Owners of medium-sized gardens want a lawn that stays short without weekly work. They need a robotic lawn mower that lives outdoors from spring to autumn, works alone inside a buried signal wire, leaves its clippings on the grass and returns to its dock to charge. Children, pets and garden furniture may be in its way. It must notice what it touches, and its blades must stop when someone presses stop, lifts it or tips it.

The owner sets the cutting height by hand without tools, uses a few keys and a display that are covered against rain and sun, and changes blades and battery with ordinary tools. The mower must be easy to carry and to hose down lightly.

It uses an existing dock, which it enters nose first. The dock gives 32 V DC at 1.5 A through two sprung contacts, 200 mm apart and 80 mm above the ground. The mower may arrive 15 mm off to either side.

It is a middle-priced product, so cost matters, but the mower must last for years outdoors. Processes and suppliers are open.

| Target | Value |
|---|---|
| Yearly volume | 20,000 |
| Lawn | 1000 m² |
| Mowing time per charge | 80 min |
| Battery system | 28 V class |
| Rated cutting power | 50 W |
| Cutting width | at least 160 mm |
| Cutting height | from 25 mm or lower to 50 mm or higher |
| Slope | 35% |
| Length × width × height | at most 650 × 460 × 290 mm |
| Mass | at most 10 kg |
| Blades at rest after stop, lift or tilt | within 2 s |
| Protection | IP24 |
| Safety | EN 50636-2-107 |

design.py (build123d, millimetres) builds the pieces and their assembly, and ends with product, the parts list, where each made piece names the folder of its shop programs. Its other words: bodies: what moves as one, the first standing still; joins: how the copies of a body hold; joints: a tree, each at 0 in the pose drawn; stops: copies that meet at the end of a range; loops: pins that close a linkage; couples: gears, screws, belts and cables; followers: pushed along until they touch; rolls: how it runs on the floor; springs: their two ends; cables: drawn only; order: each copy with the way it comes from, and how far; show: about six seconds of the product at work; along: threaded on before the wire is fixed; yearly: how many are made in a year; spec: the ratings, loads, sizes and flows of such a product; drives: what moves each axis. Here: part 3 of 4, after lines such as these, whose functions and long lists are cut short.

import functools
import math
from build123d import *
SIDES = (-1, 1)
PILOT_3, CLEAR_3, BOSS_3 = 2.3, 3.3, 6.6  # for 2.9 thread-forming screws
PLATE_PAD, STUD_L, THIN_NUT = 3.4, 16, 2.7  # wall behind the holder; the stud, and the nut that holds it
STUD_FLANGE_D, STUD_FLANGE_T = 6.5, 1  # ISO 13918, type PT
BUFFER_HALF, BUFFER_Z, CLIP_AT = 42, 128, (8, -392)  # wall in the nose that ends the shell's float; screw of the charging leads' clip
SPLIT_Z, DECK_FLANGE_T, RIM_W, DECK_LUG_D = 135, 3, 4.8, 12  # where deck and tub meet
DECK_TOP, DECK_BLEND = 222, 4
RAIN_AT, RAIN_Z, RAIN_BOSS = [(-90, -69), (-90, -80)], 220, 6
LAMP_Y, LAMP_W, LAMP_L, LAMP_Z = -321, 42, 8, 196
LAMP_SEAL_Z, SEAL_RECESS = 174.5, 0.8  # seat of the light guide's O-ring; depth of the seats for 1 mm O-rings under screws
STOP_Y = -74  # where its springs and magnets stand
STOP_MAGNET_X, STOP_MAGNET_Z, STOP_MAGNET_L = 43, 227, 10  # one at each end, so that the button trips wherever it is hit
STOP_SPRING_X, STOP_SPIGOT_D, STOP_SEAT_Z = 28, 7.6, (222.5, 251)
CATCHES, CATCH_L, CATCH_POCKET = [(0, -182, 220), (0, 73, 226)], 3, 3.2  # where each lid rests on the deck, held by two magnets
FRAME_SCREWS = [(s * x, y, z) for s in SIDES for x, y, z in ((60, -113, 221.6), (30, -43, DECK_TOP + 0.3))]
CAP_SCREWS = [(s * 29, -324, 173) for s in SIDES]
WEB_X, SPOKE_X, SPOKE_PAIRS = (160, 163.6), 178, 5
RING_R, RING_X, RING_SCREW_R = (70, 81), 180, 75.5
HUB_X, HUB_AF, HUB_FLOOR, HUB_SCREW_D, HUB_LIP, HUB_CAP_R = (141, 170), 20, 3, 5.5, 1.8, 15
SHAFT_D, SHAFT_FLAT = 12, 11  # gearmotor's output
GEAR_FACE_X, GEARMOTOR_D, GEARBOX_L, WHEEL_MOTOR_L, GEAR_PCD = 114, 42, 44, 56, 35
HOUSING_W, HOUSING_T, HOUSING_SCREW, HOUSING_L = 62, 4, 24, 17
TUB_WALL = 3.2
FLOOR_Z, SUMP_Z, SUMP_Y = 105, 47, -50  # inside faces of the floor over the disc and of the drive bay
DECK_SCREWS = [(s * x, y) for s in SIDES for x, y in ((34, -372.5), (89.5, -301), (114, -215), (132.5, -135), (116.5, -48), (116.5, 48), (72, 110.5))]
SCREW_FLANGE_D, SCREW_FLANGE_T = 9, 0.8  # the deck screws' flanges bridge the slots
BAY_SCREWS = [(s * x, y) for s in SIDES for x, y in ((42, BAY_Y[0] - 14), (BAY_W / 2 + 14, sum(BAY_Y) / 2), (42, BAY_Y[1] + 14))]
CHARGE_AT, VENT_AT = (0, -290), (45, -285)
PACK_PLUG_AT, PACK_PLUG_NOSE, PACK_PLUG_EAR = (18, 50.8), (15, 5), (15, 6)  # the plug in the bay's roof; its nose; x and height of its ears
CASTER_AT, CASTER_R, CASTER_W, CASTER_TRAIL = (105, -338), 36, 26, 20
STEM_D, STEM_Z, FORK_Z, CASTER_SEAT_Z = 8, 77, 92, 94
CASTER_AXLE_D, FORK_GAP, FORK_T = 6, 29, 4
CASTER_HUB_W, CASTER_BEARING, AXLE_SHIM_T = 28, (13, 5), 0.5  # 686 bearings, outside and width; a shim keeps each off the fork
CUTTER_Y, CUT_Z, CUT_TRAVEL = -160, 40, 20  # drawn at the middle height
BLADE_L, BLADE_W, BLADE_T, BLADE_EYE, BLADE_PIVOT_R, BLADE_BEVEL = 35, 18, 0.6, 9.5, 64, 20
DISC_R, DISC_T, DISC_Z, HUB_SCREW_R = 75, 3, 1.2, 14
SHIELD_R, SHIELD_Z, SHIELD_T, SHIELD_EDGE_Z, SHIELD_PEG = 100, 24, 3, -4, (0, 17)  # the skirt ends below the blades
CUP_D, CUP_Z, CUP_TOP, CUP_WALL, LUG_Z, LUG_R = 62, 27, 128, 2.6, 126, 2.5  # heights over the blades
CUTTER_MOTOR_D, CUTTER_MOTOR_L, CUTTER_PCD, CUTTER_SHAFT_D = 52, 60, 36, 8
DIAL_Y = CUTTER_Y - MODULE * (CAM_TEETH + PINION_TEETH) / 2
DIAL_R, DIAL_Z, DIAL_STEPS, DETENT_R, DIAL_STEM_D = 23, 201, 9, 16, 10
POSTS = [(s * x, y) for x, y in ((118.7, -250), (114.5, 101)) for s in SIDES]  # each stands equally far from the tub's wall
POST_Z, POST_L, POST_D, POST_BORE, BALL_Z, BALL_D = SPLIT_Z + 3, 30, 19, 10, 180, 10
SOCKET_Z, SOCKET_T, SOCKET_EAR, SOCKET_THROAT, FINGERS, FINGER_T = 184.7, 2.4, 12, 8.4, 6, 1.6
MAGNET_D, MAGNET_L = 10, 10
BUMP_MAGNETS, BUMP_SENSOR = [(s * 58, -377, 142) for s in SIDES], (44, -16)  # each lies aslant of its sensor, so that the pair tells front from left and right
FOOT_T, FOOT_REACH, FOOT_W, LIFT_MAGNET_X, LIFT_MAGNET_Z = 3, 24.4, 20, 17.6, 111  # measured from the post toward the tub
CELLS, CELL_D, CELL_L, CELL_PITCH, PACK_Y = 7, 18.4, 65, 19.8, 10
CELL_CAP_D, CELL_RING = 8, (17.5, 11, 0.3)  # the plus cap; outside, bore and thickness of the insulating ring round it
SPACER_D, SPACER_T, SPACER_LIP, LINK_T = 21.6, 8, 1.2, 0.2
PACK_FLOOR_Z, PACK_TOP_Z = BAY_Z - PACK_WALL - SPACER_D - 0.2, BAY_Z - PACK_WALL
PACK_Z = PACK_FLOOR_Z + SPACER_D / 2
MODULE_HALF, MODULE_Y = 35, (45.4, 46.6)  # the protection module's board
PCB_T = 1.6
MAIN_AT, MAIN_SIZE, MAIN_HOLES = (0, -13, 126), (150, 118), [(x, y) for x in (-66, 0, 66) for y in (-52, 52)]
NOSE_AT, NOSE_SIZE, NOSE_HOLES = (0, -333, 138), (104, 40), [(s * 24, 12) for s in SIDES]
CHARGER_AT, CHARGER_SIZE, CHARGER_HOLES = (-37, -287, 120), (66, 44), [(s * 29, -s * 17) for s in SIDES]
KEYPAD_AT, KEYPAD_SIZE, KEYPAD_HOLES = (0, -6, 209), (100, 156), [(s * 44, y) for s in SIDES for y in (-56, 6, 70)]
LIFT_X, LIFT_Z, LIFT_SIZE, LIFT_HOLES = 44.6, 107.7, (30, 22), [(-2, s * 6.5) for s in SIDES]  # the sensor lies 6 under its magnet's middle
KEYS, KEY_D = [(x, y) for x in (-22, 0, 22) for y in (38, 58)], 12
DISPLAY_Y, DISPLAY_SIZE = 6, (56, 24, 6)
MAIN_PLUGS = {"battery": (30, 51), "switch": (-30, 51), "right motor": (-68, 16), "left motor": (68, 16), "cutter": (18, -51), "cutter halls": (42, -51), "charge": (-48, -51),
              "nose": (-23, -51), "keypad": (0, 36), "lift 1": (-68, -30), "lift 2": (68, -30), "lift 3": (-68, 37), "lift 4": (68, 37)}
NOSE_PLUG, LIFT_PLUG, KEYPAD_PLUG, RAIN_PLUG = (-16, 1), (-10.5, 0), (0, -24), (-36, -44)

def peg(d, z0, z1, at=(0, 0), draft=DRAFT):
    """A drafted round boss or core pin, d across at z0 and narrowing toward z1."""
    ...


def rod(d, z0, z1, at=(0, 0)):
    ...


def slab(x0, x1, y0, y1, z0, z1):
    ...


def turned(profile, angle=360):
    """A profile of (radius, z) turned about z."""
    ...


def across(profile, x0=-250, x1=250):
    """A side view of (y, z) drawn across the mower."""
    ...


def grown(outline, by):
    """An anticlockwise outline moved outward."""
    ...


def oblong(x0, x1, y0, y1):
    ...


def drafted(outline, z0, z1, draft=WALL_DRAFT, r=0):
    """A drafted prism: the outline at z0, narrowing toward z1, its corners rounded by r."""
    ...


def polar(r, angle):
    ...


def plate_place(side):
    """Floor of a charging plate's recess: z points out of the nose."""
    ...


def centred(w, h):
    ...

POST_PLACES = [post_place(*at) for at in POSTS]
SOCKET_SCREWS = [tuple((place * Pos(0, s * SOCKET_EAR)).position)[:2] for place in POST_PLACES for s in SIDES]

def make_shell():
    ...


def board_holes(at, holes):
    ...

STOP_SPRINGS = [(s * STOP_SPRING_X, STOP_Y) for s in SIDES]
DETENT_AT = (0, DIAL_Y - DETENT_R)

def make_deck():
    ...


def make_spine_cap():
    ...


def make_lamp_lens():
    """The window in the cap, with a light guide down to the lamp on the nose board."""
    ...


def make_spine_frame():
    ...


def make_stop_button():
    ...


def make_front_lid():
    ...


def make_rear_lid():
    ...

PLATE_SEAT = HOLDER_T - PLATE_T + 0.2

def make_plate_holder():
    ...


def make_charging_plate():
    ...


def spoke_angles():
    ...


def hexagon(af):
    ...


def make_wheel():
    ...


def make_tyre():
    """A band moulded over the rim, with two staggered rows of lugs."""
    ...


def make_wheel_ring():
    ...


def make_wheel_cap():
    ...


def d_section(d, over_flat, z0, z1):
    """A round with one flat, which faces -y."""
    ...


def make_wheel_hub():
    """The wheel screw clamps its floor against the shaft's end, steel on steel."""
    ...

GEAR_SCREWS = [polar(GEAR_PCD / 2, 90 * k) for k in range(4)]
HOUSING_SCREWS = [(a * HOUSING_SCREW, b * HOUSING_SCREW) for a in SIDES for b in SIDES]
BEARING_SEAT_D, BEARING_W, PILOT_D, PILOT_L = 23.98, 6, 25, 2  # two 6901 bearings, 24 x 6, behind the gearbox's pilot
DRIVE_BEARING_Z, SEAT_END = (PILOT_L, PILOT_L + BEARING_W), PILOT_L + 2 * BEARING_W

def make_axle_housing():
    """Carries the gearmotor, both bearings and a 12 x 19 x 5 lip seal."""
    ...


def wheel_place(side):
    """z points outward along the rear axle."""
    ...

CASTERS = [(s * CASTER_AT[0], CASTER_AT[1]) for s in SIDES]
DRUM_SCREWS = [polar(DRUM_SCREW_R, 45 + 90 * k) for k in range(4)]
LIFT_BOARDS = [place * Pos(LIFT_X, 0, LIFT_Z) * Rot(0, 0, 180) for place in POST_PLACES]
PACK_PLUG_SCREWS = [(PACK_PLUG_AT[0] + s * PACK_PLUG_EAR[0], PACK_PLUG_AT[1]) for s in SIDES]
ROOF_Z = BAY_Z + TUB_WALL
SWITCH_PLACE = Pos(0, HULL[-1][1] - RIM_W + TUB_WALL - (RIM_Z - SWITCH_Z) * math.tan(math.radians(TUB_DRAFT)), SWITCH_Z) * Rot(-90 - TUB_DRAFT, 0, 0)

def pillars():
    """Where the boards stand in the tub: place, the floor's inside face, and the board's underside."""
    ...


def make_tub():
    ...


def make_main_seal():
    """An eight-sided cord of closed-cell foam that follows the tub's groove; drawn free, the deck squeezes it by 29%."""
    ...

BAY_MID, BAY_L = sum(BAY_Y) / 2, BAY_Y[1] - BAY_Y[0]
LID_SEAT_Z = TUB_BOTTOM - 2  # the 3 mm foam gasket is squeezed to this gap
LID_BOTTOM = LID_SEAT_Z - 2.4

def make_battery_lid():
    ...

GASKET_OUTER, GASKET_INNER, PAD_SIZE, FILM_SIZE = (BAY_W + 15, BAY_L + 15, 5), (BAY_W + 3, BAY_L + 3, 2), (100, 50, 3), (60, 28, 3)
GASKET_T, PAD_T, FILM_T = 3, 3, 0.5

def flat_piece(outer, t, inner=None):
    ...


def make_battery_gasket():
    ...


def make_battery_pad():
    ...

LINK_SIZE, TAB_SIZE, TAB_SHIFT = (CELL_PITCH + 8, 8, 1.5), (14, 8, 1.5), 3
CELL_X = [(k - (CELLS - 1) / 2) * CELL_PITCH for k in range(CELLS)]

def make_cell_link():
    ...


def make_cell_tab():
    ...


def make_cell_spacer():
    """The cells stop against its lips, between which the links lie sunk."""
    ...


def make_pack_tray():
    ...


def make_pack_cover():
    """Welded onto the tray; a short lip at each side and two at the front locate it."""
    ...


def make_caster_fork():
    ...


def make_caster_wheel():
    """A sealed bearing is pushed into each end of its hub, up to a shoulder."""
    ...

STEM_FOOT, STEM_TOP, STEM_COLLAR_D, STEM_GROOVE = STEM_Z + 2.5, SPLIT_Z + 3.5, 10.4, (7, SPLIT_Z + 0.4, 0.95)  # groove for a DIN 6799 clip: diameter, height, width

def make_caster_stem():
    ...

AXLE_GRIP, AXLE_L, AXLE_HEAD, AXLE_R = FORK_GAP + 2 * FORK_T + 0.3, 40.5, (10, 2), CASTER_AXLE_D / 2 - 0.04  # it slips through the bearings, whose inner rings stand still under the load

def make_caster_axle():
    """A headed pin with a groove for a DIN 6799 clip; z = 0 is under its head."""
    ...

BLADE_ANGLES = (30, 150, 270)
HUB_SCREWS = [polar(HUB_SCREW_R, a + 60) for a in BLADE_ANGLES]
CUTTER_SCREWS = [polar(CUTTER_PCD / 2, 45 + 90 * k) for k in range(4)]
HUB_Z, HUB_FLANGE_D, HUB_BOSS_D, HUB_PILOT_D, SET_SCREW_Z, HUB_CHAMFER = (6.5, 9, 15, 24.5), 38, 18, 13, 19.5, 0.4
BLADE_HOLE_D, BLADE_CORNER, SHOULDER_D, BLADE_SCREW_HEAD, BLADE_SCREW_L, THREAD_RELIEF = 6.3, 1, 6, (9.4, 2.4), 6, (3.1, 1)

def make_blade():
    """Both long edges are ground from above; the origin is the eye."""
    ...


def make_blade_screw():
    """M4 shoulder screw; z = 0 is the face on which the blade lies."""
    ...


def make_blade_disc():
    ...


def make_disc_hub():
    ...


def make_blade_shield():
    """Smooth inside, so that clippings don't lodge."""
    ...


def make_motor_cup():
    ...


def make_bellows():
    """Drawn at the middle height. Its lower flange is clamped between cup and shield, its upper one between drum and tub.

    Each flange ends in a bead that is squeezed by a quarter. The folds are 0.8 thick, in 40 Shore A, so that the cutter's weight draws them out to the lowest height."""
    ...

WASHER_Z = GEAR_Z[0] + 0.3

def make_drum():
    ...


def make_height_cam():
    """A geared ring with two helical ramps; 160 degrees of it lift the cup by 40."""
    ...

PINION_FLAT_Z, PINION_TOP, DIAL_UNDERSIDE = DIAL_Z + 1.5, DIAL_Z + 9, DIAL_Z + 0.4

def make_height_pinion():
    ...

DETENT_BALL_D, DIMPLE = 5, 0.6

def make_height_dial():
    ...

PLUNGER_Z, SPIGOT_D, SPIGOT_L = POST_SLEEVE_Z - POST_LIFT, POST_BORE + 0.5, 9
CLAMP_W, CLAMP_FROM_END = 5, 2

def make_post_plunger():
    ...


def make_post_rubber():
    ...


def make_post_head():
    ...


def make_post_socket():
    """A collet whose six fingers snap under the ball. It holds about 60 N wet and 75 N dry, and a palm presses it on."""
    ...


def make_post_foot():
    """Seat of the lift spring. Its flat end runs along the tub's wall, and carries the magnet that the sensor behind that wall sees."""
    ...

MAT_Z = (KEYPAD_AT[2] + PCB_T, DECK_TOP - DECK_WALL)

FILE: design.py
MAT_OUTLINE = oblong(-35, 35, KEYS[0][1] - 12, KEYS[1][1] + 11)


def make_key_mat():
    low, high = MAT_Z
    with BuildPart() as mat:
        add(drafted(MAT_OUTLINE, low, high, 1, 4))
        add(drafted(grown(MAT_OUTLINE, -2), low, high - 1, 1, 2), mode=Mode.SUBTRACT)
        add([*(peg(KEY_D, high - 0.5, DECK_TOP + 2, at, 2) for at in KEYS), *(peg(5, high - 0.5, low + 5.3, at, 2) for at in KEYS)])
    return mat.part


def make_display_window():
    return flat_piece(FILM_SIZE, FILM_T)


def board(size, holes):
    with BuildPart() as pcb:
        with BuildSketch():
            RectangleRounded(*size, 2)
            with Locations(*holes):
                Circle(1.6, mode=Mode.SUBTRACT)
        extrude(amount=PCB_T)
    return pcb.part


def make_main_board():
    return board(MAIN_SIZE, MAIN_HOLES)


def make_nose_board():
    return board(NOSE_SIZE, NOSE_HOLES)


def make_charger_board():
    return board(CHARGER_SIZE, CHARGER_HOLES)


def make_keypad_board():
    return board(KEYPAD_SIZE, KEYPAD_HOLES)


def make_lift_board():
    return board(LIFT_SIZE, LIFT_HOLES)


# ================================================================ springs: wire, outside diameter, active coils, free and fitted length
DETENT_BALL_Z = DIAL_UNDERSIDE + DIMPLE - DETENT_BALL_D / 2
DETENT_FLOOR = DIAL_Z - 13.5
STOP_SPRING = (0.8, 10, 10, 38, STOP_SEAT_Z[1] - STOP_SEAT_Z[0])  # the pair trips at 11 N in the button's middle, and at 18 N on its rear edge
LIFT_SPRING = (1, 21, 4, 36, SPLIT_Z - 3 - PLUNGER_Z)
DETENT_SPRING = (0.6, 4.8, 7, 14.5, round(DETENT_BALL_Z - 1.74 - DETENT_FLOOR, 2))  # 9 N on the ball holds about 0.2 N m; the cutter's weight gives 0.08


def tube(outer, inner, length):
    with BuildPart() as piece:
        with BuildSketch():
            Circle(outer / 2)
            if inner:
                Circle(inner / 2, mode=Mode.SUBTRACT)
        extrude(amount=length)
    return piece.part


def coil(wire, outer, _coils, _free, fitted):
    return tube(outer, outer - 2 * wire, fitted)


def make_stop_spring():
    return coil(*STOP_SPRING)


def make_lift_spring():
    return coil(*LIFT_SPRING)


def make_detent_spring():
    return coil(*DETENT_SPRING)


# ================================================================ bought parts
def tapping_screw(d, length):
    r, h = 0.95 * d, 0.83 * d
    with BuildPart() as screw:
        add(turned([(0, -length), (0.1 * d, -length), (d / 2, 0.8 * d - length), (d / 2, 0), (r, 0), (r, 0.55 * h), (0.65 * r, h), (0, h)]))
        add(drafted(hexagon(0.8 * d), h, 0.35 * h, 0), mode=Mode.SUBTRACT)
    return screw.part


def cap_screw(d, length, head_d, head_h, key, dome=False):
    crown = [(head_d / 2, 0.15 * head_h), (0.42 * head_d, 0.55 * head_h), (0.22 * head_d, head_h)] if dome else [(head_d / 2, head_h)]
    with BuildPart() as screw:
        add(turned([(0, -length), (d / 2, -length), (d / 2, 0), (head_d / 2, 0), *crown, (0, head_h)]))
        add(drafted(hexagon(key), head_h, 0.45 * head_h, 0), mode=Mode.SUBTRACT)
    return screw.part


def nut(d, af, h):
    with BuildPart() as piece:
        add(drafted(hexagon(af), 0, h, 0))
        Hole(d / 2)
    return piece.part


def e_clip(groove, outer, t):
    with BuildPart() as clip:
        add(tube(outer, groove, t))
        add(slab(0, outer, -0.42 * groove, 0.42 * groove, 0, t), mode=Mode.SUBTRACT)
    return clip.part


def ear_clamp(d, band=0.5):
    """Drawn closed, with its ear toward -y."""
    with BuildPart() as clamp:
        add([tube(d + 2 * band, d, CLAMP_W), slab(-3, 3, -d / 2 - 2.5, -d / 2, 0, CLAMP_W)])
        add(slab(band - 3, 3 - band, band - d / 2 - 2.5, -d / 2 - band, 0, CLAMP_W), mode=Mode.SUBTRACT)
    return clamp.part


def o_ring(bore, cord):
    with BuildPart() as ring:
        Torus((bore + cord) / 2, cord / 2)
    return ring.part


def ring_terminal(hole):
    with BuildPart() as terminal:
        add([rod(hole + 4, 0, 0.8), slab(-1.6, 1.6, -14, 0, 0, 0.8), slab(-1.6, 1.6, -14, -7.5, 0, 3.2)])
        Hole(hole / 2)
    return terminal.part


def make_gearmotor_case():
    """z = 0 is the gearbox's face, with its pilot and four M4 on a 35 circle."""
    r, end = GEARMOTOR_D / 2, -GEARBOX_L - WHEEL_MOTOR_L
    with BuildPart() as case:
        add(turned([(0, end), (r - 4, end), (r - 4, end + 9), (r - 0.5, end + 9), (r - 0.5, -GEARBOX_L), (r, -GEARBOX_L), (r, 0), (PILOT_D / 2, 0), (PILOT_D / 2, PILOT_L), (10.4, PILOT_L),
                    (10.4, 1), (SHAFT_D / 2 + 0.05, 1), (SHAFT_D / 2 + 0.05, -14), (0, -14)]))
        add([rod(4, 0, -12, at) for at in GEAR_SCREWS], mode=Mode.SUBTRACT)
    return case.part


SHAFT_END, FLAT_START = HUB_X[1] - HUB_FLOOR - GEAR_FACE_X, HUB_X[0] - GEAR_FACE_X


def make_gearmotor_shaft():
    with BuildPart() as shaft:
        add(rod(SHAFT_D, -13.9, SHAFT_END))
        chamfer(shaft.faces().sort_by(Axis.Z)[-1].edges(), 0.8)
        flat = SHAFT_D / 2 - SHAFT_FLAT  # it runs out on a slope, over which the lip seal slides
        add(across([(flat, SHAFT_END), (flat, FLAT_START), (flat - 2, FLAT_START - 5), (flat - 2, SHAFT_END)]), mode=Mode.SUBTRACT)
        add(rod(5, SHAFT_END, SHAFT_END - 15), mode=Mode.SUBTRACT)
    return shaft.part


MOTOR_FACE_Z = CUP_Z + 3


def make_cutter_stator():
    r, z, top = CUTTER_MOTOR_D / 2, MOTOR_FACE_Z, MOTOR_FACE_Z + CUTTER_MOTOR_L
    with BuildPart() as stator:
        add(turned([(CUTTER_SHAFT_D / 2 + 0.05, z - 2), (10, z - 2), (10, z), (r, z), (r, top - 2), (r - 2, top), (0, top), (0, top - 10), (CUTTER_SHAFT_D / 2 + 0.05, top - 10)]))
        add([rod(4, z, z + 8, at) for at in CUTTER_SCREWS], mode=Mode.SUBTRACT)
    return stator.part


def make_cutter_rotor():
    with BuildPart() as rotor:
        add([d_section(CUTTER_SHAFT_D, CUTTER_SHAFT_D - 0.5, HUB_Z[0], HUB_Z[3] - 1), rod(CUTTER_SHAFT_D, HUB_Z[3] - 1, MOTOR_FACE_Z + CUTTER_MOTOR_L - 10.1)])
        add(rod(4, HUB_Z[0], HUB_Z[0] + 10), mode=Mode.SUBTRACT)
    return rotor.part


def solid_of(*bodies):
    with BuildPart() as piece:
        add(list(bodies))
    return piece.part


def make_cell():
    """18650, flat top, as made for welded packs: the plus cap lies level with the insulating ring on the crimp."""
    r, crimp, cap = CELL_D / 2, CELL_L - CELL_RING[2], CELL_CAP_D / 2
    return solid_of(turned([(0, 0), (r - 0.4, 0), (r, 0.5), (r, crimp - 0.4), (r - 0.4, crimp), (r - 2.7, crimp), (r - 2.7, crimp - 1.5), (cap + 0.5, crimp - 1.5), (cap, CELL_L), (0, CELL_L)]))


PANEL_SEAL_T, PANEL_SEAL_GAP = 1, 0.8  # rubber washers under the flanges of switch and socket: free, and as their nuts squeeze them


def make_main_switch():
    return solid_of(turned([(0, -24), (7, -24), (7, -12), (8, -12), (8, PANEL_SEAL_GAP), (9.5, PANEL_SEAL_GAP), (9.5, 2.2), (6.5, 2.6), (6, 3.6), (0, 4)]))


def plug_nose(play, z0, z1):
    """One corner is cut off as a key."""
    (x0, y0), _, (x1, y1), _ = grown(centred(*PACK_PLUG_NOSE), play)
    return drafted([(x0, y0), (x1, y0), (x1, y1 - 2), (x1 - 2, y1), (x0, y1)], z0, z1, 0)


def make_pack_plug():
    """Stands on the bay's roof, z = 0; the pack's socket meets its nose as the pack is pushed home."""
    ear_x, ear_z = PACK_PLUG_EAR
    with BuildPart() as body:
        add(plug_nose(0, 0, PACK_TOP_Z - ROOF_Z - 7))
        chamfer(body.faces().sort_by(Axis.Z)[0].edges(), 0.8)
        add([slab(-10, 10, -4.5, 4.5, 0, 13), slab(-ear_x - 4, ear_x + 4, -4.5, 4.5, ear_z, ear_z + 2.5)])
        add([rod(CLEAR_3, ear_z, ear_z + 2.5, (s * ear_x, 0)) for s in SIDES], mode=Mode.SUBTRACT)
    return body.part


def make_protection_module():
    (x, y), (back, face), top = PACK_PLUG_AT, MODULE_Y, PACK_TOP_Z - 0.1
    with BuildPart() as module:
        add([slab(-MODULE_HALF, MODULE_HALF, back, face, PACK_FLOOR_Z, top), slab(-28, 4, face, face + 2.2, PACK_Z - 6, PACK_Z + 6), slab(x - 9.5, x + 9.5, face, 2 * y - face, PACK_Z - 3, top)])
        add(Pos(x, y) * plug_nose(0.1, top, top - 8), mode=Mode.SUBTRACT)
    return module.part


def make_charge_socket():
    """M12; z = 0 is the wall that it is set in."""
    return solid_of(turned([(0, -8), (6, -8), (6, PANEL_SEAL_GAP), (8.5, PANEL_SEAL_GAP), (8.5, 3), (6, 3), (6, 11), (0, 11)]))


def make_charge_plug():
    """Angled, with a coupling nut; its lead leaves toward +y."""
    with BuildPart() as body:
        add([turned([(6, 4), (7.5, 4), (7.5, 15), (6, 15), (6, 29), (0, 29), (0, 11), (6, 11)]), Pos(0, 0, 23.5) * Rot(-90, 0, 0) * rod(9, 0, 19)])
    return body.part

def make_lead_clip():
    """z = 0 lies on its boss; the loop lies along y."""
    loop = Pos(-CLIP_AT[0], 4, -3.7) * Rot(90, 0, 0)
    with BuildPart() as clip:
        add([slab(-CLIP_AT[0], 4, -4, 4, 0, -2), loop * rod(7.6, 0, 8)])
        add([loop * rod(5.2, 0, 8), rod(CLEAR_3, 0, -2)], mode=Mode.SUBTRACT)
    return clip.part


# ================================================================ where things stand
FLIP = Rot(180, 0, 0)
CUTTER = Pos(0, CUTTER_Y, CUT_Z)
HEIGHT_UNIT, DIAL = Pos(0, CUTTER_Y), Pos(0, DIAL_Y)
WHEELS = [wheel_place(s) for s in SIDES]  # copy 1 is the mower's right, at -x
GEARBOXES = [place * Pos(0, 0, GEAR_FACE_X) for place in WHEELS]
CASTER_AXLES = [Pos(x, y + CASTER_TRAIL, CASTER_R) * Rot(0, 90, 0) for x, y in CASTERS]
CASTER_BEARINGS = [Pos(*at, z) for at in CASTERS for z in (CASTER_SEAT_Z, SPLIT_Z - 5)]
CASTER_WHEEL_BEARINGS = [place * Pos(0, 0, s * (CASTER_HUB_W - CASTER_BEARING[1]) / 2 - CASTER_BEARING[1] / 2) for place in CASTER_AXLES for s in SIDES]
BLADES = [CUTTER * Rot(0, 0, a) * Pos(BLADE_PIVOT_R, 0) for a in BLADE_ANGLES]
PLATES = [plate_place(s) for s in SIDES]
PACK_ENDS = [Pos(0, PACK_Y + s * CELL_L / 2, PACK_Z) * Rot(-90 * s, 0, 0) for s in SIDES]  # z points away from the cells
CELL_PLACES = [PACK_ENDS[k % 2] * Pos(x, 0, -CELL_L) for k, x in enumerate(CELL_X)]  # the first cell's cap, at the front, is the pack's plus
CHARGE_PLACE = Pos(*CHARGE_AT, FLOOR_Z - TUB_WALL) * FLIP
CHARGER = Pos(*CHARGER_AT) * Rot(0, 0, 180)
RAIN_SEAT = RAIN_Z - RAIN_BOSS

if __name__ == "__main__":
    screw_4x13, screw_4x16, screw_3x10, screw_3x13 = tapping_screw(3.9, 13), tapping_screw(3.9, 16), tapping_screw(2.9, 9.5), tapping_screw(2.9, 13)
    deck_screw = solid_of(screw_4x13, rod(SCREW_FLANGE_D, 0, SCREW_FLANGE_T))
    wheel, tyre, wheel_ring, wheel_cap, wheel_hub, housing = make_wheel(), make_tyre(), make_wheel_ring(), make_wheel_cap(), make_wheel_hub(), make_axle_housing()
    gear_case, gear_shaft, gear_screw, wheel_screw = make_gearmotor_case(), make_gearmotor_shaft(), cap_screw(4, 25, 7, 4, 3), cap_screw(5, 16, 8.5, 5, 4)
    axle_outer, axle_inner, lip_seal, housing_ring, wheel_washer = tube(24, 16, BEARING_W), tube(15.8, 12, BEARING_W), tube(19, 12.04, 5), o_ring(45, 2), tube(15, 5.3, 1.2)
    fork, caster_wheel, stem, axle = make_caster_fork(), make_caster_wheel(), make_caster_stem(), make_caster_axle()
    caster_outer, caster_inner, stem_clip, axle_clip = tube(16, 10.8, 5), tube(10.6, 8, 5), e_clip(7, 14, 0.9), e_clip(5, 11, 0.7)
    roller_outer, roller_inner = tube(CASTER_BEARING[0], 8.4, CASTER_BEARING[1]), tube(8.2, CASTER_AXLE_D, CASTER_BEARING[1])
    axle_shim = tube(8, CASTER_AXLE_D + 0.1, AXLE_SHIM_T)
    blade, blade_screw, insert, motor_screw, disc_screw = make_blade(), make_blade_screw(), solid_of(rod(5, 0, -6).cut(rod(4, 0, -6))), cap_screw(4, 12, 7.6, 2.2, 2.5, True), cap_screw(4, 8, 7.6, 2.2, 2.5, True)
    plunger, rubber, head, socket, lift_spring, foot = make_post_plunger(), make_post_rubber(), make_post_head(), make_post_socket(), make_lift_spring(), make_post_foot()
    holder, plate, stud, stud_nut, stud_terminal = make_plate_holder(), make_charging_plate(), solid_of(rod(5, 0, STUD_L), rod(STUD_FLANGE_D, STUD_L - STUD_FLANGE_T, STUD_L)), nut(5, 8, THIN_NUT), ring_terminal(5.3)
    cell, spacer, link, tab, cell_ring = make_cell(), make_cell_spacer(), make_cell_link(), make_cell_tab(), tube(*CELL_RING)
    stop_spring, cam_washer, lift_board = make_stop_spring(), tube(14, 4.3, 1), make_lift_board()
    rain_screw, rain_nut, rain_terminal, rain_ring, spine_ring = cap_screw(4, 12, 7.6, 2.2, 2.5, True), nut(4, 7, 5), ring_terminal(4.3), o_ring(4, 1), o_ring(3, 1)
    post_clamp = ear_clamp(POST_D - 1.6)
    stop_magnet, catch_magnet, magnet, gear_washer, lock_nut = tube(6, 0, STOP_MAGNET_L), tube(6, 0, CATCH_L), tube(MAGNET_D, 0, MAGNET_L), tube(7, 4.1, 1), nut(5, 8, 4.7)
    assembly = Compound(children=[
        # tub
        Location() * make_tub(),  # Tub-1
        Location() * make_main_seal(),  # Main seal-1
        SWITCH_PLACE * make_main_switch(),  # Main switch-1
        SWITCH_PLACE * tube(19, 16, PANEL_SEAL_T),  # Switch seal-1
        SWITCH_PLACE * Pos(0, 0, -TUB_WALL - 3) * nut(16, 19, 3),  # Switch nut-1
        CHARGE_PLACE * make_charge_socket(),  # Charge socket-1
        CHARGE_PLACE * tube(17, 12, PANEL_SEAL_T),  # Socket seal-1
        Pos(*CHARGE_AT, FLOOR_Z) * nut(12, 17, 3),  # Socket nut-1
        CHARGE_PLACE * make_charge_plug(),  # Charge plug-1
        Pos(*VENT_AT, FLOOR_Z) * tube(12, 0, 0.3),  # Vent membrane-1
        Pos(*PACK_PLUG_AT, ROOF_Z) * make_pack_plug(),  # Pack plug-1
        *[Pos(*at, ROOF_Z + PACK_PLUG_EAR[1] + 2.5) * screw_3x10 for at in PACK_PLUG_SCREWS],  # Plug screw
        # drives
        *[place * housing for place in GEARBOXES],  # Axle housing
        *[place * gear_case for place in GEARBOXES],  # Gearmotor
        *[place * gear_shaft for place in GEARBOXES],  # Gearmotor shaft
        *[place * Pos(0, 0, z) * axle_outer for place in GEARBOXES for z in DRIVE_BEARING_Z],  # Axle bearing outer ring
        *[place * Pos(0, 0, z) * axle_inner for place in GEARBOXES for z in DRIVE_BEARING_Z],  # Axle bearing inner ring
        *[place * Pos(0, 0, HOUSING_L) * lip_seal for place in GEARBOXES],  # Axle seal
        *[place * Pos(0, 0, 0.6) * housing_ring for place in GEARBOXES],  # Housing O-ring
        *[place * Pos(*at, HOUSING_L) * gear_washer for place in GEARBOXES for at in GEAR_SCREWS],  # Sealing washer
        *[place * Pos(*at, HOUSING_L + 1) * gear_screw for place in GEARBOXES for at in GEAR_SCREWS],  # Gearmotor screw
        *[place * Pos(*at, HOUSING_T) * screw_4x13 for place in GEARBOXES for at in HOUSING_SCREWS],  # Housing screw
        *[place * wheel_hub for place in WHEELS],  # Wheel hub
        *[place * wheel for place in WHEELS],  # Wheel
        *[place * tyre for place in WHEELS],  # Tyre
        *[place * wheel_ring for place in WHEELS],  # Wheel ring
        *[place * Pos(*polar(RING_SCREW_R, a), WEB_X[0]) * FLIP * screw_3x13 for place in WHEELS for a in spoke_angles()],  # Ring screw
        *[place * Pos(0, 0, HUB_X[1]) * wheel_washer for place in WHEELS],  # Wheel washer
        *[place * Pos(0, 0, HUB_X[1] + 1.2) * wheel_screw for place in WHEELS],  # Wheel screw
        *[place * wheel_cap for place in WHEELS],  # Wheel cap
        # casters
        *[Pos(*at) * fork for at in CASTERS],  # Caster fork
        *[Pos(*at) * stem for at in CASTERS],  # Caster stem
        *[place * caster_outer for place in CASTER_BEARINGS],  # Caster bearing outer ring
        *[place * caster_inner for place in CASTER_BEARINGS],  # Caster bearing inner ring
        *[Pos(*at, STEM_GROOVE[1] + 0.02) * Rot(0, 0, 90) * stem_clip for at in CASTERS],  # Stem clip
        *[place * caster_wheel for place in CASTER_AXLES],  # Caster wheel
        *[place * roller_outer for place in CASTER_WHEEL_BEARINGS],  # Roller bearing outer ring
        *[place * roller_inner for place in CASTER_WHEEL_BEARINGS],  # Roller bearing inner ring
        *[place * Pos(0, 0, (s * (CASTER_HUB_W + AXLE_SHIM_T) - AXLE_SHIM_T) / 2) * axle_shim for place in CASTER_AXLES for s in SIDES],  # Axle shim
        *[place * Pos(0, 0, -AXLE_GRIP / 2) * axle for place in CASTER_AXLES],  # Caster axle
        *[place * Pos(0, 0, AXLE_GRIP / 2 + 0.02) * Rot(0, 0, 180) * axle_clip for place in CASTER_AXLES],  # Axle clip
        # height unit
        HEIGHT_UNIT * make_drum(),  # Drum-1
        HEIGHT_UNIT * make_bellows(),  # Bellows-1
        HEIGHT_UNIT * make_height_cam(),  # Height cam-1
        *[HEIGHT_UNIT * Pos(*at, WASHER_Z) * cam_washer for at in DRUM_SCREWS],  # Cam washer
        *[HEIGHT_UNIT * Pos(*at, WASHER_Z + 1) * screw_4x16 for at in DRUM_SCREWS],  # Drum screw
        DIAL * make_height_pinion(),  # Height pinion-1
        DIAL * make_height_dial(),  # Height dial-1
        DIAL * Pos(0, 0, PINION_TOP + 2.5) * screw_3x10,  # Dial screw-1
        DIAL * Pos(0, 0, DIAL_Z - 1.5) * o_ring(9.5, 2),  # Dial O-ring-1
        Pos(*DETENT_AT, DETENT_BALL_Z) * Solid.make_sphere(DETENT_BALL_D / 2),  # Detent ball-1
        Pos(*DETENT_AT, DETENT_FLOOR) * make_detent_spring(),  # Detent spring-1
        # cutter
        CUTTER * make_motor_cup(),  # Motor cup-1
        CUTTER * Pos(0, 0, MOTOR_FACE_Z - 0.6) * housing_ring,  # Motor O-ring-1
        CUTTER * make_cutter_stator(),  # Cutter motor-1
        CUTTER * make_cutter_rotor(),  # Cutter rotor-1
        CUTTER * make_blade_shield(),  # Blade shield-1
        *[CUTTER * Pos(*at, SHIELD_Z) * FLIP * motor_screw for at in CUTTER_SCREWS],  # Cutter screw
        CUTTER * make_disc_hub(),  # Disc hub-1
        CUTTER * Pos(0, 0.5 - CUTTER_SHAFT_D / 2 - 5, SET_SCREW_Z) * Rot(90, 0, 0) * solid_of(rod(4, 0, -5).cut(drafted(hexagon(2), 0, -2, 0))),  # Hub set screw-1
        CUTTER * Pos(0, 0, HUB_Z[0] - 1) * tube(12, 4.3, 1),  # Hub washer-1
        CUTTER * Pos(0, 0, HUB_Z[0] - 1) * FLIP * disc_screw,  # Hub screw-1
        CUTTER * make_blade_disc(),  # Blade disc-1
        *[CUTTER * Pos(*at, HUB_Z[1] - DISC_T) * FLIP * disc_screw for at in HUB_SCREWS],  # Disc screw
        *[place * Pos(0, 0, DISC_Z) * FLIP * insert for place in BLADES],  # Blade insert
        *[place * blade for place in BLADES],  # Blade
        *[place * blade_screw for place in BLADES],  # Blade screw
        # battery
        *[place * cell for place in CELL_PLACES],  # Cell
        *[place * Pos(0, 0, CELL_L - CELL_RING[2]) * cell_ring for place in CELL_PLACES],  # Cell ring
        *[end * Pos(0, 0, -SPACER_T) * spacer for end in PACK_ENDS],  # Cell spacer
        *[PACK_ENDS[(k + 1) % 2] * Pos(x + CELL_PITCH / 2, 0) * link for k, x in enumerate(CELL_X[:-1])],  # Cell link
        *[end * Pos(s * (CELL_X[-1] - TAB_SHIFT), 0) * tab for s, end in zip(SIDES, PACK_ENDS)],  # Cell tab
        Location() * make_protection_module(),  # Protection module-1
        Location() * make_pack_tray(),  # Pack tray-1
        Location() * make_pack_cover(),  # Pack cover-1
        Location() * make_battery_lid(),  # Battery lid-1
        Pos(0, BAY_MID, LID_SEAT_Z) * make_battery_gasket(),  # Battery gasket-1
        Pos(0, PACK_Y, LID_SEAT_Z) * make_battery_pad(),  # Battery pad-1
        *[Pos(*at, LID_BOTTOM) * FLIP * screw_4x16 for at in BAY_SCREWS],  # Battery screw
        # boards
        Pos(*MAIN_AT) * make_main_board(),  # Main board-1
        Pos(*NOSE_AT) * make_nose_board(),  # Nose board-1
        CHARGER * make_charger_board(),  # Charger board-1
        Pos(*KEYPAD_AT) * make_keypad_board(),  # Keypad board-1
        *[place * lift_board for place in LIFT_BOARDS],  # Lift board
        *[Pos(*at, top + PCB_T) * screw_3x10 for at, _, top in pillars()],  # Board screw
        *[Pos(*at, KEYPAD_AT[2]) * FLIP * screw_3x10 for at in board_holes(KEYPAD_AT, KEYPAD_HOLES)],  # Keypad screw
        Pos(0, DISPLAY_Y, KEYPAD_AT[2] + PCB_T) * solid_of(drafted(centred(*DISPLAY_SIZE[:2]), 0, DISPLAY_SIZE[2], 0)),  # Display-1
        Pos(0, DISPLAY_Y, DECK_TOP) * make_display_window(),  # Display window-1
        Location() * make_key_mat(),  # Key mat-1
        # deck and spine
        Location() * make_deck(),  # Deck-1
        *[Pos(*at, SPLIT_Z + DECK_FLANGE_T) * deck_screw for at in DECK_SCREWS],  # Deck screw
        *[Pos(*at, RAIN_Z) * rain_screw for at in RAIN_AT],  # Rain electrode
        *[Pos(*at, RAIN_SEAT) * Rot(0, 0, -90) * FLIP * rain_terminal for at in RAIN_AT],  # Rain terminal
        *[Pos(*at, RAIN_SEAT - 0.8) * FLIP * rain_nut for at in RAIN_AT],  # Rain nut
        Pos(0, LAMP_Y, LAMP_SEAL_Z + 0.75) * o_ring(3.8, 1.5),  # Lamp O-ring-1
        *[Pos(x, y, z - SEAL_RECESS + 0.5) * spine_ring for x, y, z in FRAME_SCREWS + CAP_SCREWS],  # Spine O-ring
        *[Pos(*at, RAIN_Z - SEAL_RECESS + 0.5) * rain_ring for at in RAIN_AT],  # Rain O-ring
        Location() * make_spine_cap(),  # Spine cap-1
        Location() * make_lamp_lens(),  # Lamp lens-1
        Location() * make_spine_frame(),  # Spine frame-1
        *[Pos(x, y, z - 5) * FLIP * screw_3x13 for x, y, z in FRAME_SCREWS + CAP_SCREWS],  # Spine screw
        Location() * make_front_lid(),  # Front lid-1
        Location() * make_rear_lid(),  # Rear lid-1
        Location() * make_stop_button(),  # Stop button-1
        *[Pos(*at, STOP_SEAT_Z[0]) * stop_spring for at in STOP_SPRINGS],  # Stop spring
        *[Pos(s * STOP_MAGNET_X, STOP_Y, STOP_MAGNET_Z) * stop_magnet for s in SIDES],  # Stop magnet
        *[Pos(x, y, z - CATCH_POCKET) * catch_magnet for x, y, z in CATCHES],  # Deck magnet
        *[Pos(x, y, z + CATCH_POCKET - CATCH_L) * catch_magnet for x, y, z in CATCHES],  # Lid magnet
        # shell and its posts
        *[Pos(*at) * plunger for at in POSTS],  # Post plunger
        *[Pos(*at, PLUNGER_Z) * lift_spring for at in POSTS],  # Lift spring
        *[place * foot for place in POST_PLACES],  # Post foot
        *[place * Pos(LIFT_MAGNET_X, 0, LIFT_MAGNET_Z) * magnet for place in POST_PLACES],  # Lift magnet
        *[Pos(*at, PLUNGER_Z - FOOT_T) * FLIP * screw_4x13 for at in POSTS],  # Post screw
        *[Pos(*at, POST_Z) * rubber for at in POSTS],  # Post rubber
        *[Pos(*at, z) * post_clamp for at in POSTS for z in (POST_Z + CLAMP_FROM_END, POST_Z + POST_L - CLAMP_FROM_END - CLAMP_W)],  # Post clamp
        *[Pos(*at) * head for at in POSTS],  # Post head
        *[place * socket for place in POST_PLACES],  # Post socket
        *[Pos(*at, SOCKET_Z) * FLIP * screw_3x10 for at in SOCKET_SCREWS],  # Socket screw
        Location() * make_shell(),  # Shell-1
        *[Pos(*at) * magnet for at in BUMP_MAGNETS],  # Bump magnet
        Pos(*CLIP_AT, BUFFER_Z) * make_lead_clip(),  # Lead clip-1
        Pos(*CLIP_AT, BUFFER_Z - 2) * FLIP * screw_3x10,  # Clip screw-1
        *[place * holder for place in PLATES],  # Plate holder
        *[place * Pos(0, 0, PLATE_SEAT) * plate for place in PLATES],  # Charging plate
        *[place * Pos(0, 0, PLATE_SEAT - STUD_L) * stud for place in PLATES],  # Plate stud
        *[place * Pos(0, 0, -PLATE_PAD) * FLIP * stud_nut for place in PLATES],  # Plate nut
        *[place * Pos(0, 0, -PLATE_PAD - THIN_NUT) * Rot(0, 0, 90 * s) * FLIP * stud_terminal for s, place in zip(SIDES, PLATES)],  # Plate terminal
        *[place * Pos(0, 0, -PLATE_PAD - THIN_NUT - 0.8) * FLIP * lock_nut for place in PLATES],  # Terminal nut
    ])


# ================================================================ the product
UP, DOWN, AHEAD, BACK, ALONG_X = [0, 0, 1], [0, 0, -1], [0, -1, 0], [0, 1, 0], [1, 0, 0]
BLACK, ORANGE, GREY, SMOKED, DARK = "#1c1e23 plastic", "#f0561a plastic", "#98a2ae plastic", "#0d0e13 plastic", "#26272a plastic"
BOARD, HANDS, FOUR = "#1d6b3a plastic", ("right", "left"), range(1, 5)


def made(name, material, finish, **more):
    return {name: {"folder": name.lower().replace(" ", "_"), "material": material, "finish": finish, **more}}


def each(name, count, set_number=1):
    """The copies of a piece that make up one set of count."""
    return [f"{name}-{count * (set_number - 1) + k + 1}" for k in range(count)]


def named(k, *names):
    return [f"{name}-{k}" for name in names]


def thread(d, pitch, start, end, male=False):
    return {"male": male, "d": d, "pitch": pitch, "from": list(start), "to": list(end)}


def put(copies, way, travel):
    return {"put": [copies] if isinstance(copies, str) else copies, "from": list(way), "travel": travel}


def group(name, first, steps, way, travel):
    """Built aside on its first piece, then brought in."""
    return [{"group": name, "steps": [{"put": [first]}, *steps]}, put("@" + name, way, travel)]


def drive_steps(k):
    s = SIDES[k - 1]
    out, inward = [s, 0, 0], [-s, 0, 0]
    bearings = [put(named(n, "Axle bearing outer ring", "Axle bearing inner ring"), inward, 25) for n in (2 * k, 2 * k - 1)]
    steps = [*bearings, put(f"Housing O-ring-{k}", inward, 5), put(named(k, "Gearmotor", "Gearmotor shaft"), inward, 60), put(f"Axle seal-{k}", out, 40),
             put(each("Sealing washer", 4, k), out, 10), put(each("Gearmotor screw", 4, k), out, 35)]
    return [*group(f"drive {k}", f"Axle housing-{k}", steps, out, 110), put(each("Housing screw", 4, k), out, 20)]


def wheel_steps(k):
    s = SIDES[k - 1]
    steps = [put(f"Wheel-{k}", [s, 0, 0], 40), put(f"Tyre-{k}", [s, 0, 0], 50), put(f"Wheel ring-{k}", [s, 0, 0], 20), put(each("Ring screw", SPOKE_PAIRS, k), [-s, 0, 0], 30)]
    return [*group(f"wheel {k}", f"Wheel hub-{k}", steps, [s, 0, 0], 40), *(put(copy, [s, 0, 0], 25) for copy in named(k, "Wheel washer", "Wheel screw", "Wheel cap"))]


def caster_steps(k):
    bearings = [put(named(n, "Caster bearing outer ring", "Caster bearing inner ring"), way, 10) for n, way in ((2 * k - 1, DOWN), (2 * k, UP))]
    rollers = [put(named(n, "Roller bearing outer ring", "Roller bearing inner ring"), [s, 0, 0], 10) for n, s in zip((2 * k - 1, 2 * k), SIDES)]
    shims = [put(copy, [s, 0, 0], 5) for copy, s in zip(each("Axle shim", 2, k), SIDES)]
    steps = [put(f"Caster fork-{k}", DOWN, 20), *group(f"roller {k}", f"Caster wheel-{k}", rollers + shims, DOWN, 50), put(f"Caster axle-{k}", [-1, 0, 0], 45), put(f"Axle clip-{k}", DOWN, 12)]
    return [*bearings, *group(f"caster {k}", f"Caster stem-{k}", steps, DOWN, 50), put(f"Stem clip-{k}", AHEAD, 12)]


def plate_steps(k):
    out = (PLATES[k - 1] * Pos(0, 0, 1)).position - PLATES[k - 1].position
    return [put(f"Plate holder-{k}", out, 10), *group(f"contact {k}", f"Charging plate-{k}", [put(f"Plate stud-{k}", -out, 5)], out, 20), *(put(copy, -out, 15) for copy in named(k, "Plate nut", "Plate terminal", "Terminal nut"))]


def pack_steps():
    cells = [step for k in range(1, CELLS + 1) for step in group(f"cell {k}", f"Cell-{k}", [put(f"Cell ring-{k}", AHEAD if k % 2 else BACK, 5)], BACK, 20)]
    links = each("Cell link", CELLS - 1)
    block = group("cells", "Cell spacer-1", [*cells, put("Cell spacer-2", BACK, 20), put([*links[1::2], "Cell tab-1"], AHEAD, 5), put([*links[::2], "Cell tab-2"], BACK, 5)], UP, 30)
    return group("pack", "Pack tray-1", [*block, put("Protection module-1", UP, 30), put("Pack cover-1", UP, 10)], DOWN, 30)


def under_lid(copy, travel):
    """Put in from above while the front lid stands open."""
    return {**put(copy, UP, travel), "aside": {name: [0, 0, 80] for name in named(1, "Front lid", "Lid magnet")}}


def hinge(name, on, moves, at, axis, span=None, **more):
    return {"name": name, "type": "hinge", "on": on, "moves": moves, "at": list(at), "axis": axis, **({"range": span} if span else {}), **more}


def slide(name, moves, at, span, axis=UP):
    return {"name": name, "type": "slide", "on": "frame", "moves": moves, "at": list(at), "axis": axis, "range": span}


def cable(d, finish, *points):
    """Each point is (x, y, z) on the frame, or (body, (x, y, z)); at its ends a lead runs straight toward the point beside it."""
    points = [p if isinstance(p[0], str) else ("frame", p) for p in points]
    way = lambda k: list((Vector(points[min(k + 1, len(points) - 1)][1]) - Vector(points[max(k - 1, 0)][1])).normalized())
    return {"d": d, "finish": finish, "through": [[body, list(at), way(k)] for k, (body, at) in enumerate(points)]}


def plug(name):
    """The last two points of a lead that comes down into a socket of the main board."""
    x, y = board_holes(MAIN_AT, [MAIN_PLUGS[name]])[0]
    return (x, y, MAIN_AT[2] + 20), (x, y, MAIN_AT[2] + 10)


def out_of(place, at):
    """The first two points of a lead that rises from a socket of a small board."""
    return [tuple((place * Pos(*at, z)).position) for z in (9, 17)]


def lift_lead(k, *way):
    """From a lift board to the main board; way is given for the mower's left."""
    return cable(3.5, "white plastic", *out_of(LIFT_BOARDS[k - 1], LIFT_PLUG), *((math.copysign(x, POSTS[k - 1][0]), y, z) for x, y, z in way), *plug(f"lift {k}"))


POST_BEND_Z = POST_Z + POST_L / 2
GEARMOTOR = "planetary gear motor 42 mm 24 V 18 W, 100:1, 35 rpm, with Hall encoder and 6-pin plug"
CUTTER_MOTOR = "brushless motor 52 mm 24 V 50 W 3500 rpm, with Hall sensors, two sealed 608 bearings, tapped shaft end and plugs"

product = {
    "name": "Robotic lawn mower, 28 V, for 1000 m2",
    "yearly": 20000,
    "pieces": {
        **made("Shell", "ASA", BLACK), **made("Deck", "ASA", ORANGE), **made("Spine cap", "ASA", GREY), **made("Spine frame", "ASA", GREY),
        **made("Front lid", "PC", SMOKED), **made("Rear lid", "PC", SMOKED), **made("Stop button", "ASA", ORANGE), **made("Lamp lens", "PC", "clear"),
        **made("Plate holder", "PC-ABS V0", ORANGE), **made("Charging plate", "brass C260", "brass"),
        **made("Tub", "PP-GF30", DARK), **made("Main seal", "foam", "black foam"),  # all foam is closed-cell EPDM
        **made("Axle housing", "PA6-GF30", DARK), **made("Wheel hub", "sintered stainless steel", "stainless steel"), **made("Wheel", "PP-GF30", DARK), **made("Tyre", "TPE", "black rubber"),
        **made("Wheel ring", "ASA", ORANGE), **made("Wheel cap", "TPE", "black rubber"),
        **made("Caster fork", "PA6-GF30", DARK), **made("Caster wheel", "PP", DARK), **made("Caster stem", "stainless steel 304", "stainless steel"), **made("Caster axle", "stainless steel 304", "stainless steel"),
        **made("Drum", "PA6-GF30", DARK), **made("Bellows", "rubber EPDM", "black rubber"), **made("Height cam", "acetal (POM)", "white plastic"), **made("Height pinion", "PA6", "light grey plastic"),
        **made("Height dial", "acetal (POM)", ORANGE), **made("Detent spring", "stainless steel 304", "stainless steel"),
        **made("Motor cup", "PBT-GF30", DARK), **made("Blade shield", "PP-GF30", DARK), **made("Blade disc", "PA6-GF30", DARK), **made("Blade", "stainless steel 420", "stainless steel"),
        **made("Disc hub", "aluminium 6061-T6", "aluminium", threads=[*(thread(4, 0.7, (*at, HUB_Z[1]), (*at, HUB_Z[2])) for at in HUB_SCREWS), thread(4, 0.7, (0, -HUB_BOSS_D / 2, SET_SCREW_Z), (0, -CUTTER_SHAFT_D / 2, SET_SCREW_Z))]),
        **made("Blade screw", "bolt steel 23MnB4", "zinc steel", threads=[thread(4, 0.7, (0, 0, DISC_Z + THREAD_RELIEF[1]), (0, 0, DISC_Z + BLADE_SCREW_L), True)]),
        **made("Cell spacer", "PC-ABS V0", DARK), **made("Cell link", "steel DC01", "nickel"), **made("Cell tab", "steel DC01", "nickel"),  # the strip comes plated
        **made("Pack tray", "PC-ABS V0", DARK), **made("Pack cover", "PC-ABS V0", DARK),
        **made("Battery lid", "PC-ABS V0", DARK), **made("Battery gasket", "foam", "black foam"), **made("Battery pad", "foam", "black foam"),
        **made("Main board", "FR4", BOARD), **made("Nose board", "FR4", BOARD), **made("Charger board", "FR4", BOARD), **made("Keypad board", "FR4", BOARD), **made("Lift board", "FR4", BOARD),
        **made("Key mat", "rubber EPDM", "dark grey rubber"), **made("Display window", "PC", "clear"),
        **made("Stop spring", "stainless steel 304", "stainless steel"), **made("Lift spring", "stainless steel 304", "stainless steel"),
        **made("Post plunger", "acetal (POM)", DARK), **made("Post rubber", "rubber EPDM", "black rubber"), **made("Post head", "acetal (POM)", DARK),
        **made("Post socket", "acetal (POM)", DARK, flexible=True), **made("Post foot", "ASA", DARK),
        "Gearmotor": {"bought": GEARMOTOR, "material": "steel", "finish": "zinc steel", "grams": 660, "threads": [thread(4, 0.7, (*at, 0), (*at, -12)) for at in GEAR_SCREWS]},
        "Gearmotor shaft": {"bought": GEARMOTOR, "material": "steel", "finish": "steel", "grams": 60, "threads": [thread(5, 0.8, (0, 0, SHAFT_END), (0, 0, SHAFT_END - 15))]},
        "Cutter motor": {"bought": CUTTER_MOTOR, "material": "steel", "finish": "black paint", "grams": 560, "threads": [thread(4, 0.7, (*at, MOTOR_FACE_Z), (*at, MOTOR_FACE_Z + 8)) for at in CUTTER_SCREWS]},
        "Cutter rotor": {"bought": CUTTER_MOTOR, "material": "steel", "finish": "steel", "grams": 30, "threads": [thread(4, 0.7, (0, 0, HUB_Z[0]), (0, 0, HUB_Z[0] + 10))]},
        "Cell": {"bought": "flat-top lithium-ion cell INR18650, 3.6 V 3 Ah 15 A, for welded packs", "material": "steel", "finish": "#5a62d8 plastic", "grams": 47},  # can and cap are nickel-plated steel, bare at both ends
        "Cell ring": {"bought": "self-adhesive insulating ring for 18650 cells, 17.5 x 11 x 0.3", "material": "PET", "finish": "green plastic", "grams": 0.1},
        "Pack plug": {"bought": "keyed blade plug for battery packs, 3 poles, 30 V 15 A, with screw ears", "material": "PA6", "finish": "black plastic", "grams": 6},
        "Protection module": {"bought": "7S lithium-ion protection module (BMS) 29.4 V 10 A, with balancing leads, fuse, thermistor and keyed 3-pole blade socket", "material": "FR4", "finish": "blue paint", "grams": 14},
        "Display": {"bought": "LCD module 128 x 32, I2C, 3.3 V", "material": "glass", "finish": "#55665a plastic", "grams": 12},
        "Main switch": {"bought": "sealed latching push switch 16 mm, 30 V DC 10 A, IP67", "material": "PA6", "finish": "red plastic", "grams": 12, "threads": [thread(16, 1, (0, 0, 0), (0, 0, -12), True)]},
        "Switch nut": {"bought": "panel nut M16x1", "material": "brass", "finish": "nickel", "grams": 3, "threads": [thread(16, 1, (0, 0, 0), (0, 0, 3))]},
        "Charge socket": {"bought": "sealed M12 panel socket, 2 poles, 60 V 4 A, IP67", "material": "PA6", "finish": "black plastic", "grams": 8,
                          "threads": [thread(12, 1, (0, 0, 0), (0, 0, -8), True), thread(12, 1, (0, 0, 3), (0, 0, 11), True)]},
        "Socket nut": {"bought": "panel nut M12x1", "material": "brass", "finish": "nickel", "grams": 2, "threads": [thread(12, 1, (0, 0, 0), (0, 0, 3))]},
        "Charge plug": {"bought": "sealed angled M12 cable plug with coupling nut, 2 poles, 60 V 4 A, IP67", "material": "PA6", "finish": "black plastic", "grams": 10, "threads": [thread(12, 1, (0, 0, 4), (0, 0, 11))]},
        "Lead clip": {"bought": "screw-on P-clip for 5 mm leads", "material": "PA6", "finish": "black plastic", "grams": 0.4},
        "Vent membrane": {"bought": "weldable vent patch 12 mm, ePTFE on a PP backing", "material": "PP", "finish": "white plastic", "grams": 0.1},
        "Axle seal": {"bought": "radial lip seal 12 x 19 x 5", "material": "rubber NBR", "finish": "black rubber", "grams": 2},
        **{name: {"bought": f"flat rubber sealing washer {size}", "material": "rubber NBR", "finish": "black rubber", "grams": 0.1} for name, size in (("Switch seal", "16 x 19 x 1"), ("Socket seal", "12 x 17 x 1"))},
        "Axle shim": {"bought": "shim washer 6 x 8 x 0.5", "material": "stainless steel 304", "finish": "stainless steel", "grams": 0.1},
        "Sealing washer": {"bought": "bonded sealing washer M4, 4.1 x 7 x 1, with NBR lip", "material": "stainless steel 304", "finish": "stainless steel", "grams": 0.2},
        "Deck screw": {"bought": "flange-head tapping screw 3.9x13 for plastics, flange 9", "material": "stainless steel 304", "finish": "stainless steel", "threads": [thread(3.9, -1.8, (0, 0, 0), (0, 0, -13), True)]},
        "Post clamp": {"bought": "one-ear hose clamp 17 to 20 mm, 5 wide", "material": "stainless steel 304", "finish": "stainless steel", "grams": 1.5},

        "Plate stud": {"bought": "brass weld stud M5x16, ISO 13918", "material": "brass", "finish": "brass", "grams": 2.5, "threads": [thread(5, 0.8, (0, 0, 0), (0, 0, STUD_L - 1), True)]},
        **{name: {"bought": f"crimp ring terminal {size}", "material": "copper", "finish": "tin", "grams": 1} for name, size in (("Plate terminal", "M5"), ("Rain terminal", "M4"))},
        **{name: {"bought": f"large washer {size}", "material": "stainless steel 304", "finish": "stainless steel"} for name, size in (
            ("Wheel washer", "5.3 x 15 x 1.2"), ("Hub washer", "4.3 x 12 x 1"), ("Cam washer", "4.3 x 14 x 1"))},
        **{f"{where} bearing {ring} ring": {"bought": size, "material": steel, "finish": steel} for ring in ("outer", "inner") for where, size, steel in (
            ("Axle", "ball bearing 6901-2RS, 12 x 24 x 6", "steel"), ("Caster", "stainless ball bearing 688-2RS, 8 x 16 x 5", "stainless steel"),
            ("Roller", "stainless ball bearing 686-2RS, 6 x 13 x 5", "stainless steel"))},
        **{name: {"bought": size} for name, size in (
            ("Lamp O-ring", "ORING 3.8x1.5"), ("Spine O-ring", "ORING 3x1"), ("Rain O-ring", "ORING 4x1"), ("Housing O-ring", "ORING 45x2"), ("Dial O-ring", "ORING 9.5x2"),
            ("Stop magnet", "MAGNET 6x10"), ("Deck magnet", "MAGNET 6x3"), ("Lid magnet", "MAGNET 6x3"), ("Bump magnet", "MAGNET 10x10"), ("Lift magnet", "MAGNET 10x10"),
            ("Motor O-ring", "ORING 45x2"), ("Blade insert", "INSERT M4x6"))},
        # the metric screws of wheels, gearmotors and cutter, and the blade screws, have a locking patch on the thread (DIN 267-28)
        **{name: {"bought": size, "finish": "stainless steel"} for name, size in (
            ("Gearmotor screw", "ISO4762 M4x25"), ("Wheel screw", "ISO4762 M5x16"), ("Cutter screw", "ISO7380 M4x12"), ("Disc screw", "ISO7380 M4x8"), ("Hub set screw", "ISO4026 M4x5"),
            ("Rain electrode", "ISO7380 M4x12"), ("Rain nut", "ISO10511 M4"), ("Plate nut", "ISO4035 M5"), ("Terminal nut", "ISO4032 M5"), ("Hub screw", "ISO7380 M4x8"),
            ("Detent ball", "BALL 5"), ("Stem clip", "DIN6799 7"), ("Axle clip", "DIN6799 5"),
            *((f"{what} screw", "TAPPING 3.9x13") for what in ("Housing", "Post")), *((f"{what} screw", "TAPPING 3.9x16") for what in ("Drum", "Battery")),
            *((f"{what} screw", "TAPPING 2.9x9.5") for what in ("Dial", "Board", "Keypad", "Plug", "Socket", "Clip")), *((f"{what} screw", "TAPPING 2.9x13") for what in ("Ring", "Spine")))},
    },
    "bodies": {
        "frame": ["Tub-1"],
        **{f"{hand} wheel": [*named(k, "Gearmotor shaft", "Wheel hub", "Wheel", "Tyre", "Wheel ring", "Wheel washer", "Wheel screw", "Wheel cap"), *each("Axle bearing inner ring", 2, k), *each("Ring screw", SPOKE_PAIRS, k)]
           for k, hand in enumerate(HANDS, 1)},
        **{f"{hand} fork": [*named(k, "Caster fork", "Caster stem", "Stem clip", "Caster axle", "Axle clip"), *each("Caster bearing inner ring", 2, k), *each("Roller bearing inner ring", 2, k), *each("Axle shim", 2, k)]
           for k, hand in enumerate(HANDS, 1)},
        **{f"{hand} caster": [f"Caster wheel-{k}", *each("Roller bearing outer ring", 2, k)] for k, hand in enumerate(HANDS, 1)},
        "dial": named(1, "Height pinion", "Height dial", "Dial screw"),
        "cam": ["Height cam-1"],
        "detent": ["Detent ball-1"],
        "cup": [*named(1, "Motor cup", "Motor O-ring", "Cutter motor", "Blade shield"), *each("Cutter screw", 4)],
        "disc": [*named(1, "Cutter rotor", "Disc hub", "Hub set screw", "Hub washer", "Hub screw", "Blade disc"), *each("Disc screw", 3), *each("Blade insert", 3), *each("Blade screw", 3)],
        **{f"blade {k}": [f"Blade-{k}"] for k in (1, 2, 3)},
        "front lid": ["Front lid-1", "Lid magnet-1"],
        "rear lid": ["Rear lid-1", "Lid magnet-2"],
        "stop button": ["Stop button-1", *each("Stop magnet", 2)],
        "plungers": [copy for k in FOUR for copy in named(k, "Post plunger", "Post foot", "Lift magnet", "Post screw")],
        **{f"post {k}": [f"Post rubber-{k}", *each("Post clamp", 2, k)] for k in FOUR},
        **{f"post head {k}": [f"Post head-{k}"] for k in FOUR},
        "shell": [*named(1, "Shell", "Lead clip", "Clip screw"), *each("Post socket", 4), *each("Socket screw", 8), *each("Bump magnet", 2),
                  *(copy for k in (1, 2) for copy in named(k, "Plate holder", "Charging plate", "Plate stud", "Plate nut", "Plate terminal", "Terminal nut"))],
    },
    "joins": [
        # all bearing rings are light push fits; shoulders, the gearbox's pilot, collars and clips hold them endwise
        *([f"Axle bearing outer ring-{k}", f"Axle housing-{(k + 1) // 2}", "press"] for k in FOUR),
        *([f"Axle bearing inner ring-{k}", f"Gearmotor shaft-{(k + 1) // 2}", "press"] for k in FOUR),
        *([f"Caster bearing outer ring-{k}", "Tub-1", "press"] for k in FOUR),
        *([f"Caster bearing inner ring-{k}", f"Caster stem-{(k + 1) // 2}", "press"] for k in FOUR),
        *([f"Roller bearing outer ring-{k}", f"Caster wheel-{(k + 1) // 2}", "press"] for k in FOUR),
        *([*named(k, a, b), how] for k in (1, 2) for a, b, how in (
            ("Axle seal", "Axle housing", "press"), ("Wheel", "Wheel hub", "overmould"), ("Tyre", "Wheel", "overmould"), ("Wheel cap", "Wheel", "press"), ("Caster fork", "Caster stem", "overmould"), ("Plate stud", "Charging plate", "weld"))),
        *([copy, "Blade disc-1", "press"] for copy in each("Blade insert", 3)),  # knurled, and pressed in hot
        *([*named(k, "Post rubber", "Post head"), "press"] for k in FOUR),  # its lower end is pushed onto the plunger in the same way
        *([copy, f"Post rubber-{k}", "clamp"] for k in FOUR for copy in each("Post clamp", 2, k)),  # they squeeze the rubber behind the barbs of both spigots, so that a lifted shell pulls the plungers up
        *([copy, "Shell-1", "glue"] for copy in each("Bump magnet", 2)),  # south pole down
        *([*named(k, "Lift magnet", "Post foot"), "glue"] for k in FOUR),  # south pole up
        *([*named(k, "Cell ring", "Cell"), "glue"] for k in range(1, CELLS + 1)),
        *([copy, spacer_copy, "press"] for copy in each("Cell", CELLS) for spacer_copy in each("Cell spacer", 2)),
        *([f"Cell link-{k}", f"Cell-{k + n}", "weld"] for k in range(1, CELLS) for n in (0, 1)),  # twin-electrode spot welds on the cans
        ["Cell tab-1", "Cell-1", "weld"], ["Cell tab-2", f"Cell-{CELLS}", "weld"],
        ["Pack cover-1", "Pack tray-1", "weld"],  # ultrasonic
        *([copy, "Stop button-1", "glue"] for copy in each("Stop magnet", 2)),  # south pole down
        *([copy, "Deck-1", "glue"] for copy in each("Deck magnet", 2)), ["Lid magnet-1", "Front lid-1", "glue"], ["Lid magnet-2", "Rear lid-1", "glue"],
        ["Lamp lens-1", "Spine cap-1", "glue"], ["Display window-1", "Deck-1", "glue"],
        ["Key mat-1", "Deck-1", "glue"],  # along its rim only, which seals it and leaves the keys free
        ["Vent membrane-1", "Tub-1", "weld"], ["Battery pad-1", "Battery lid-1", "glue"], ["Battery gasket-1", "Battery lid-1", "glue"], ["Display-1", "Keypad board-1", "solder"],
    ],
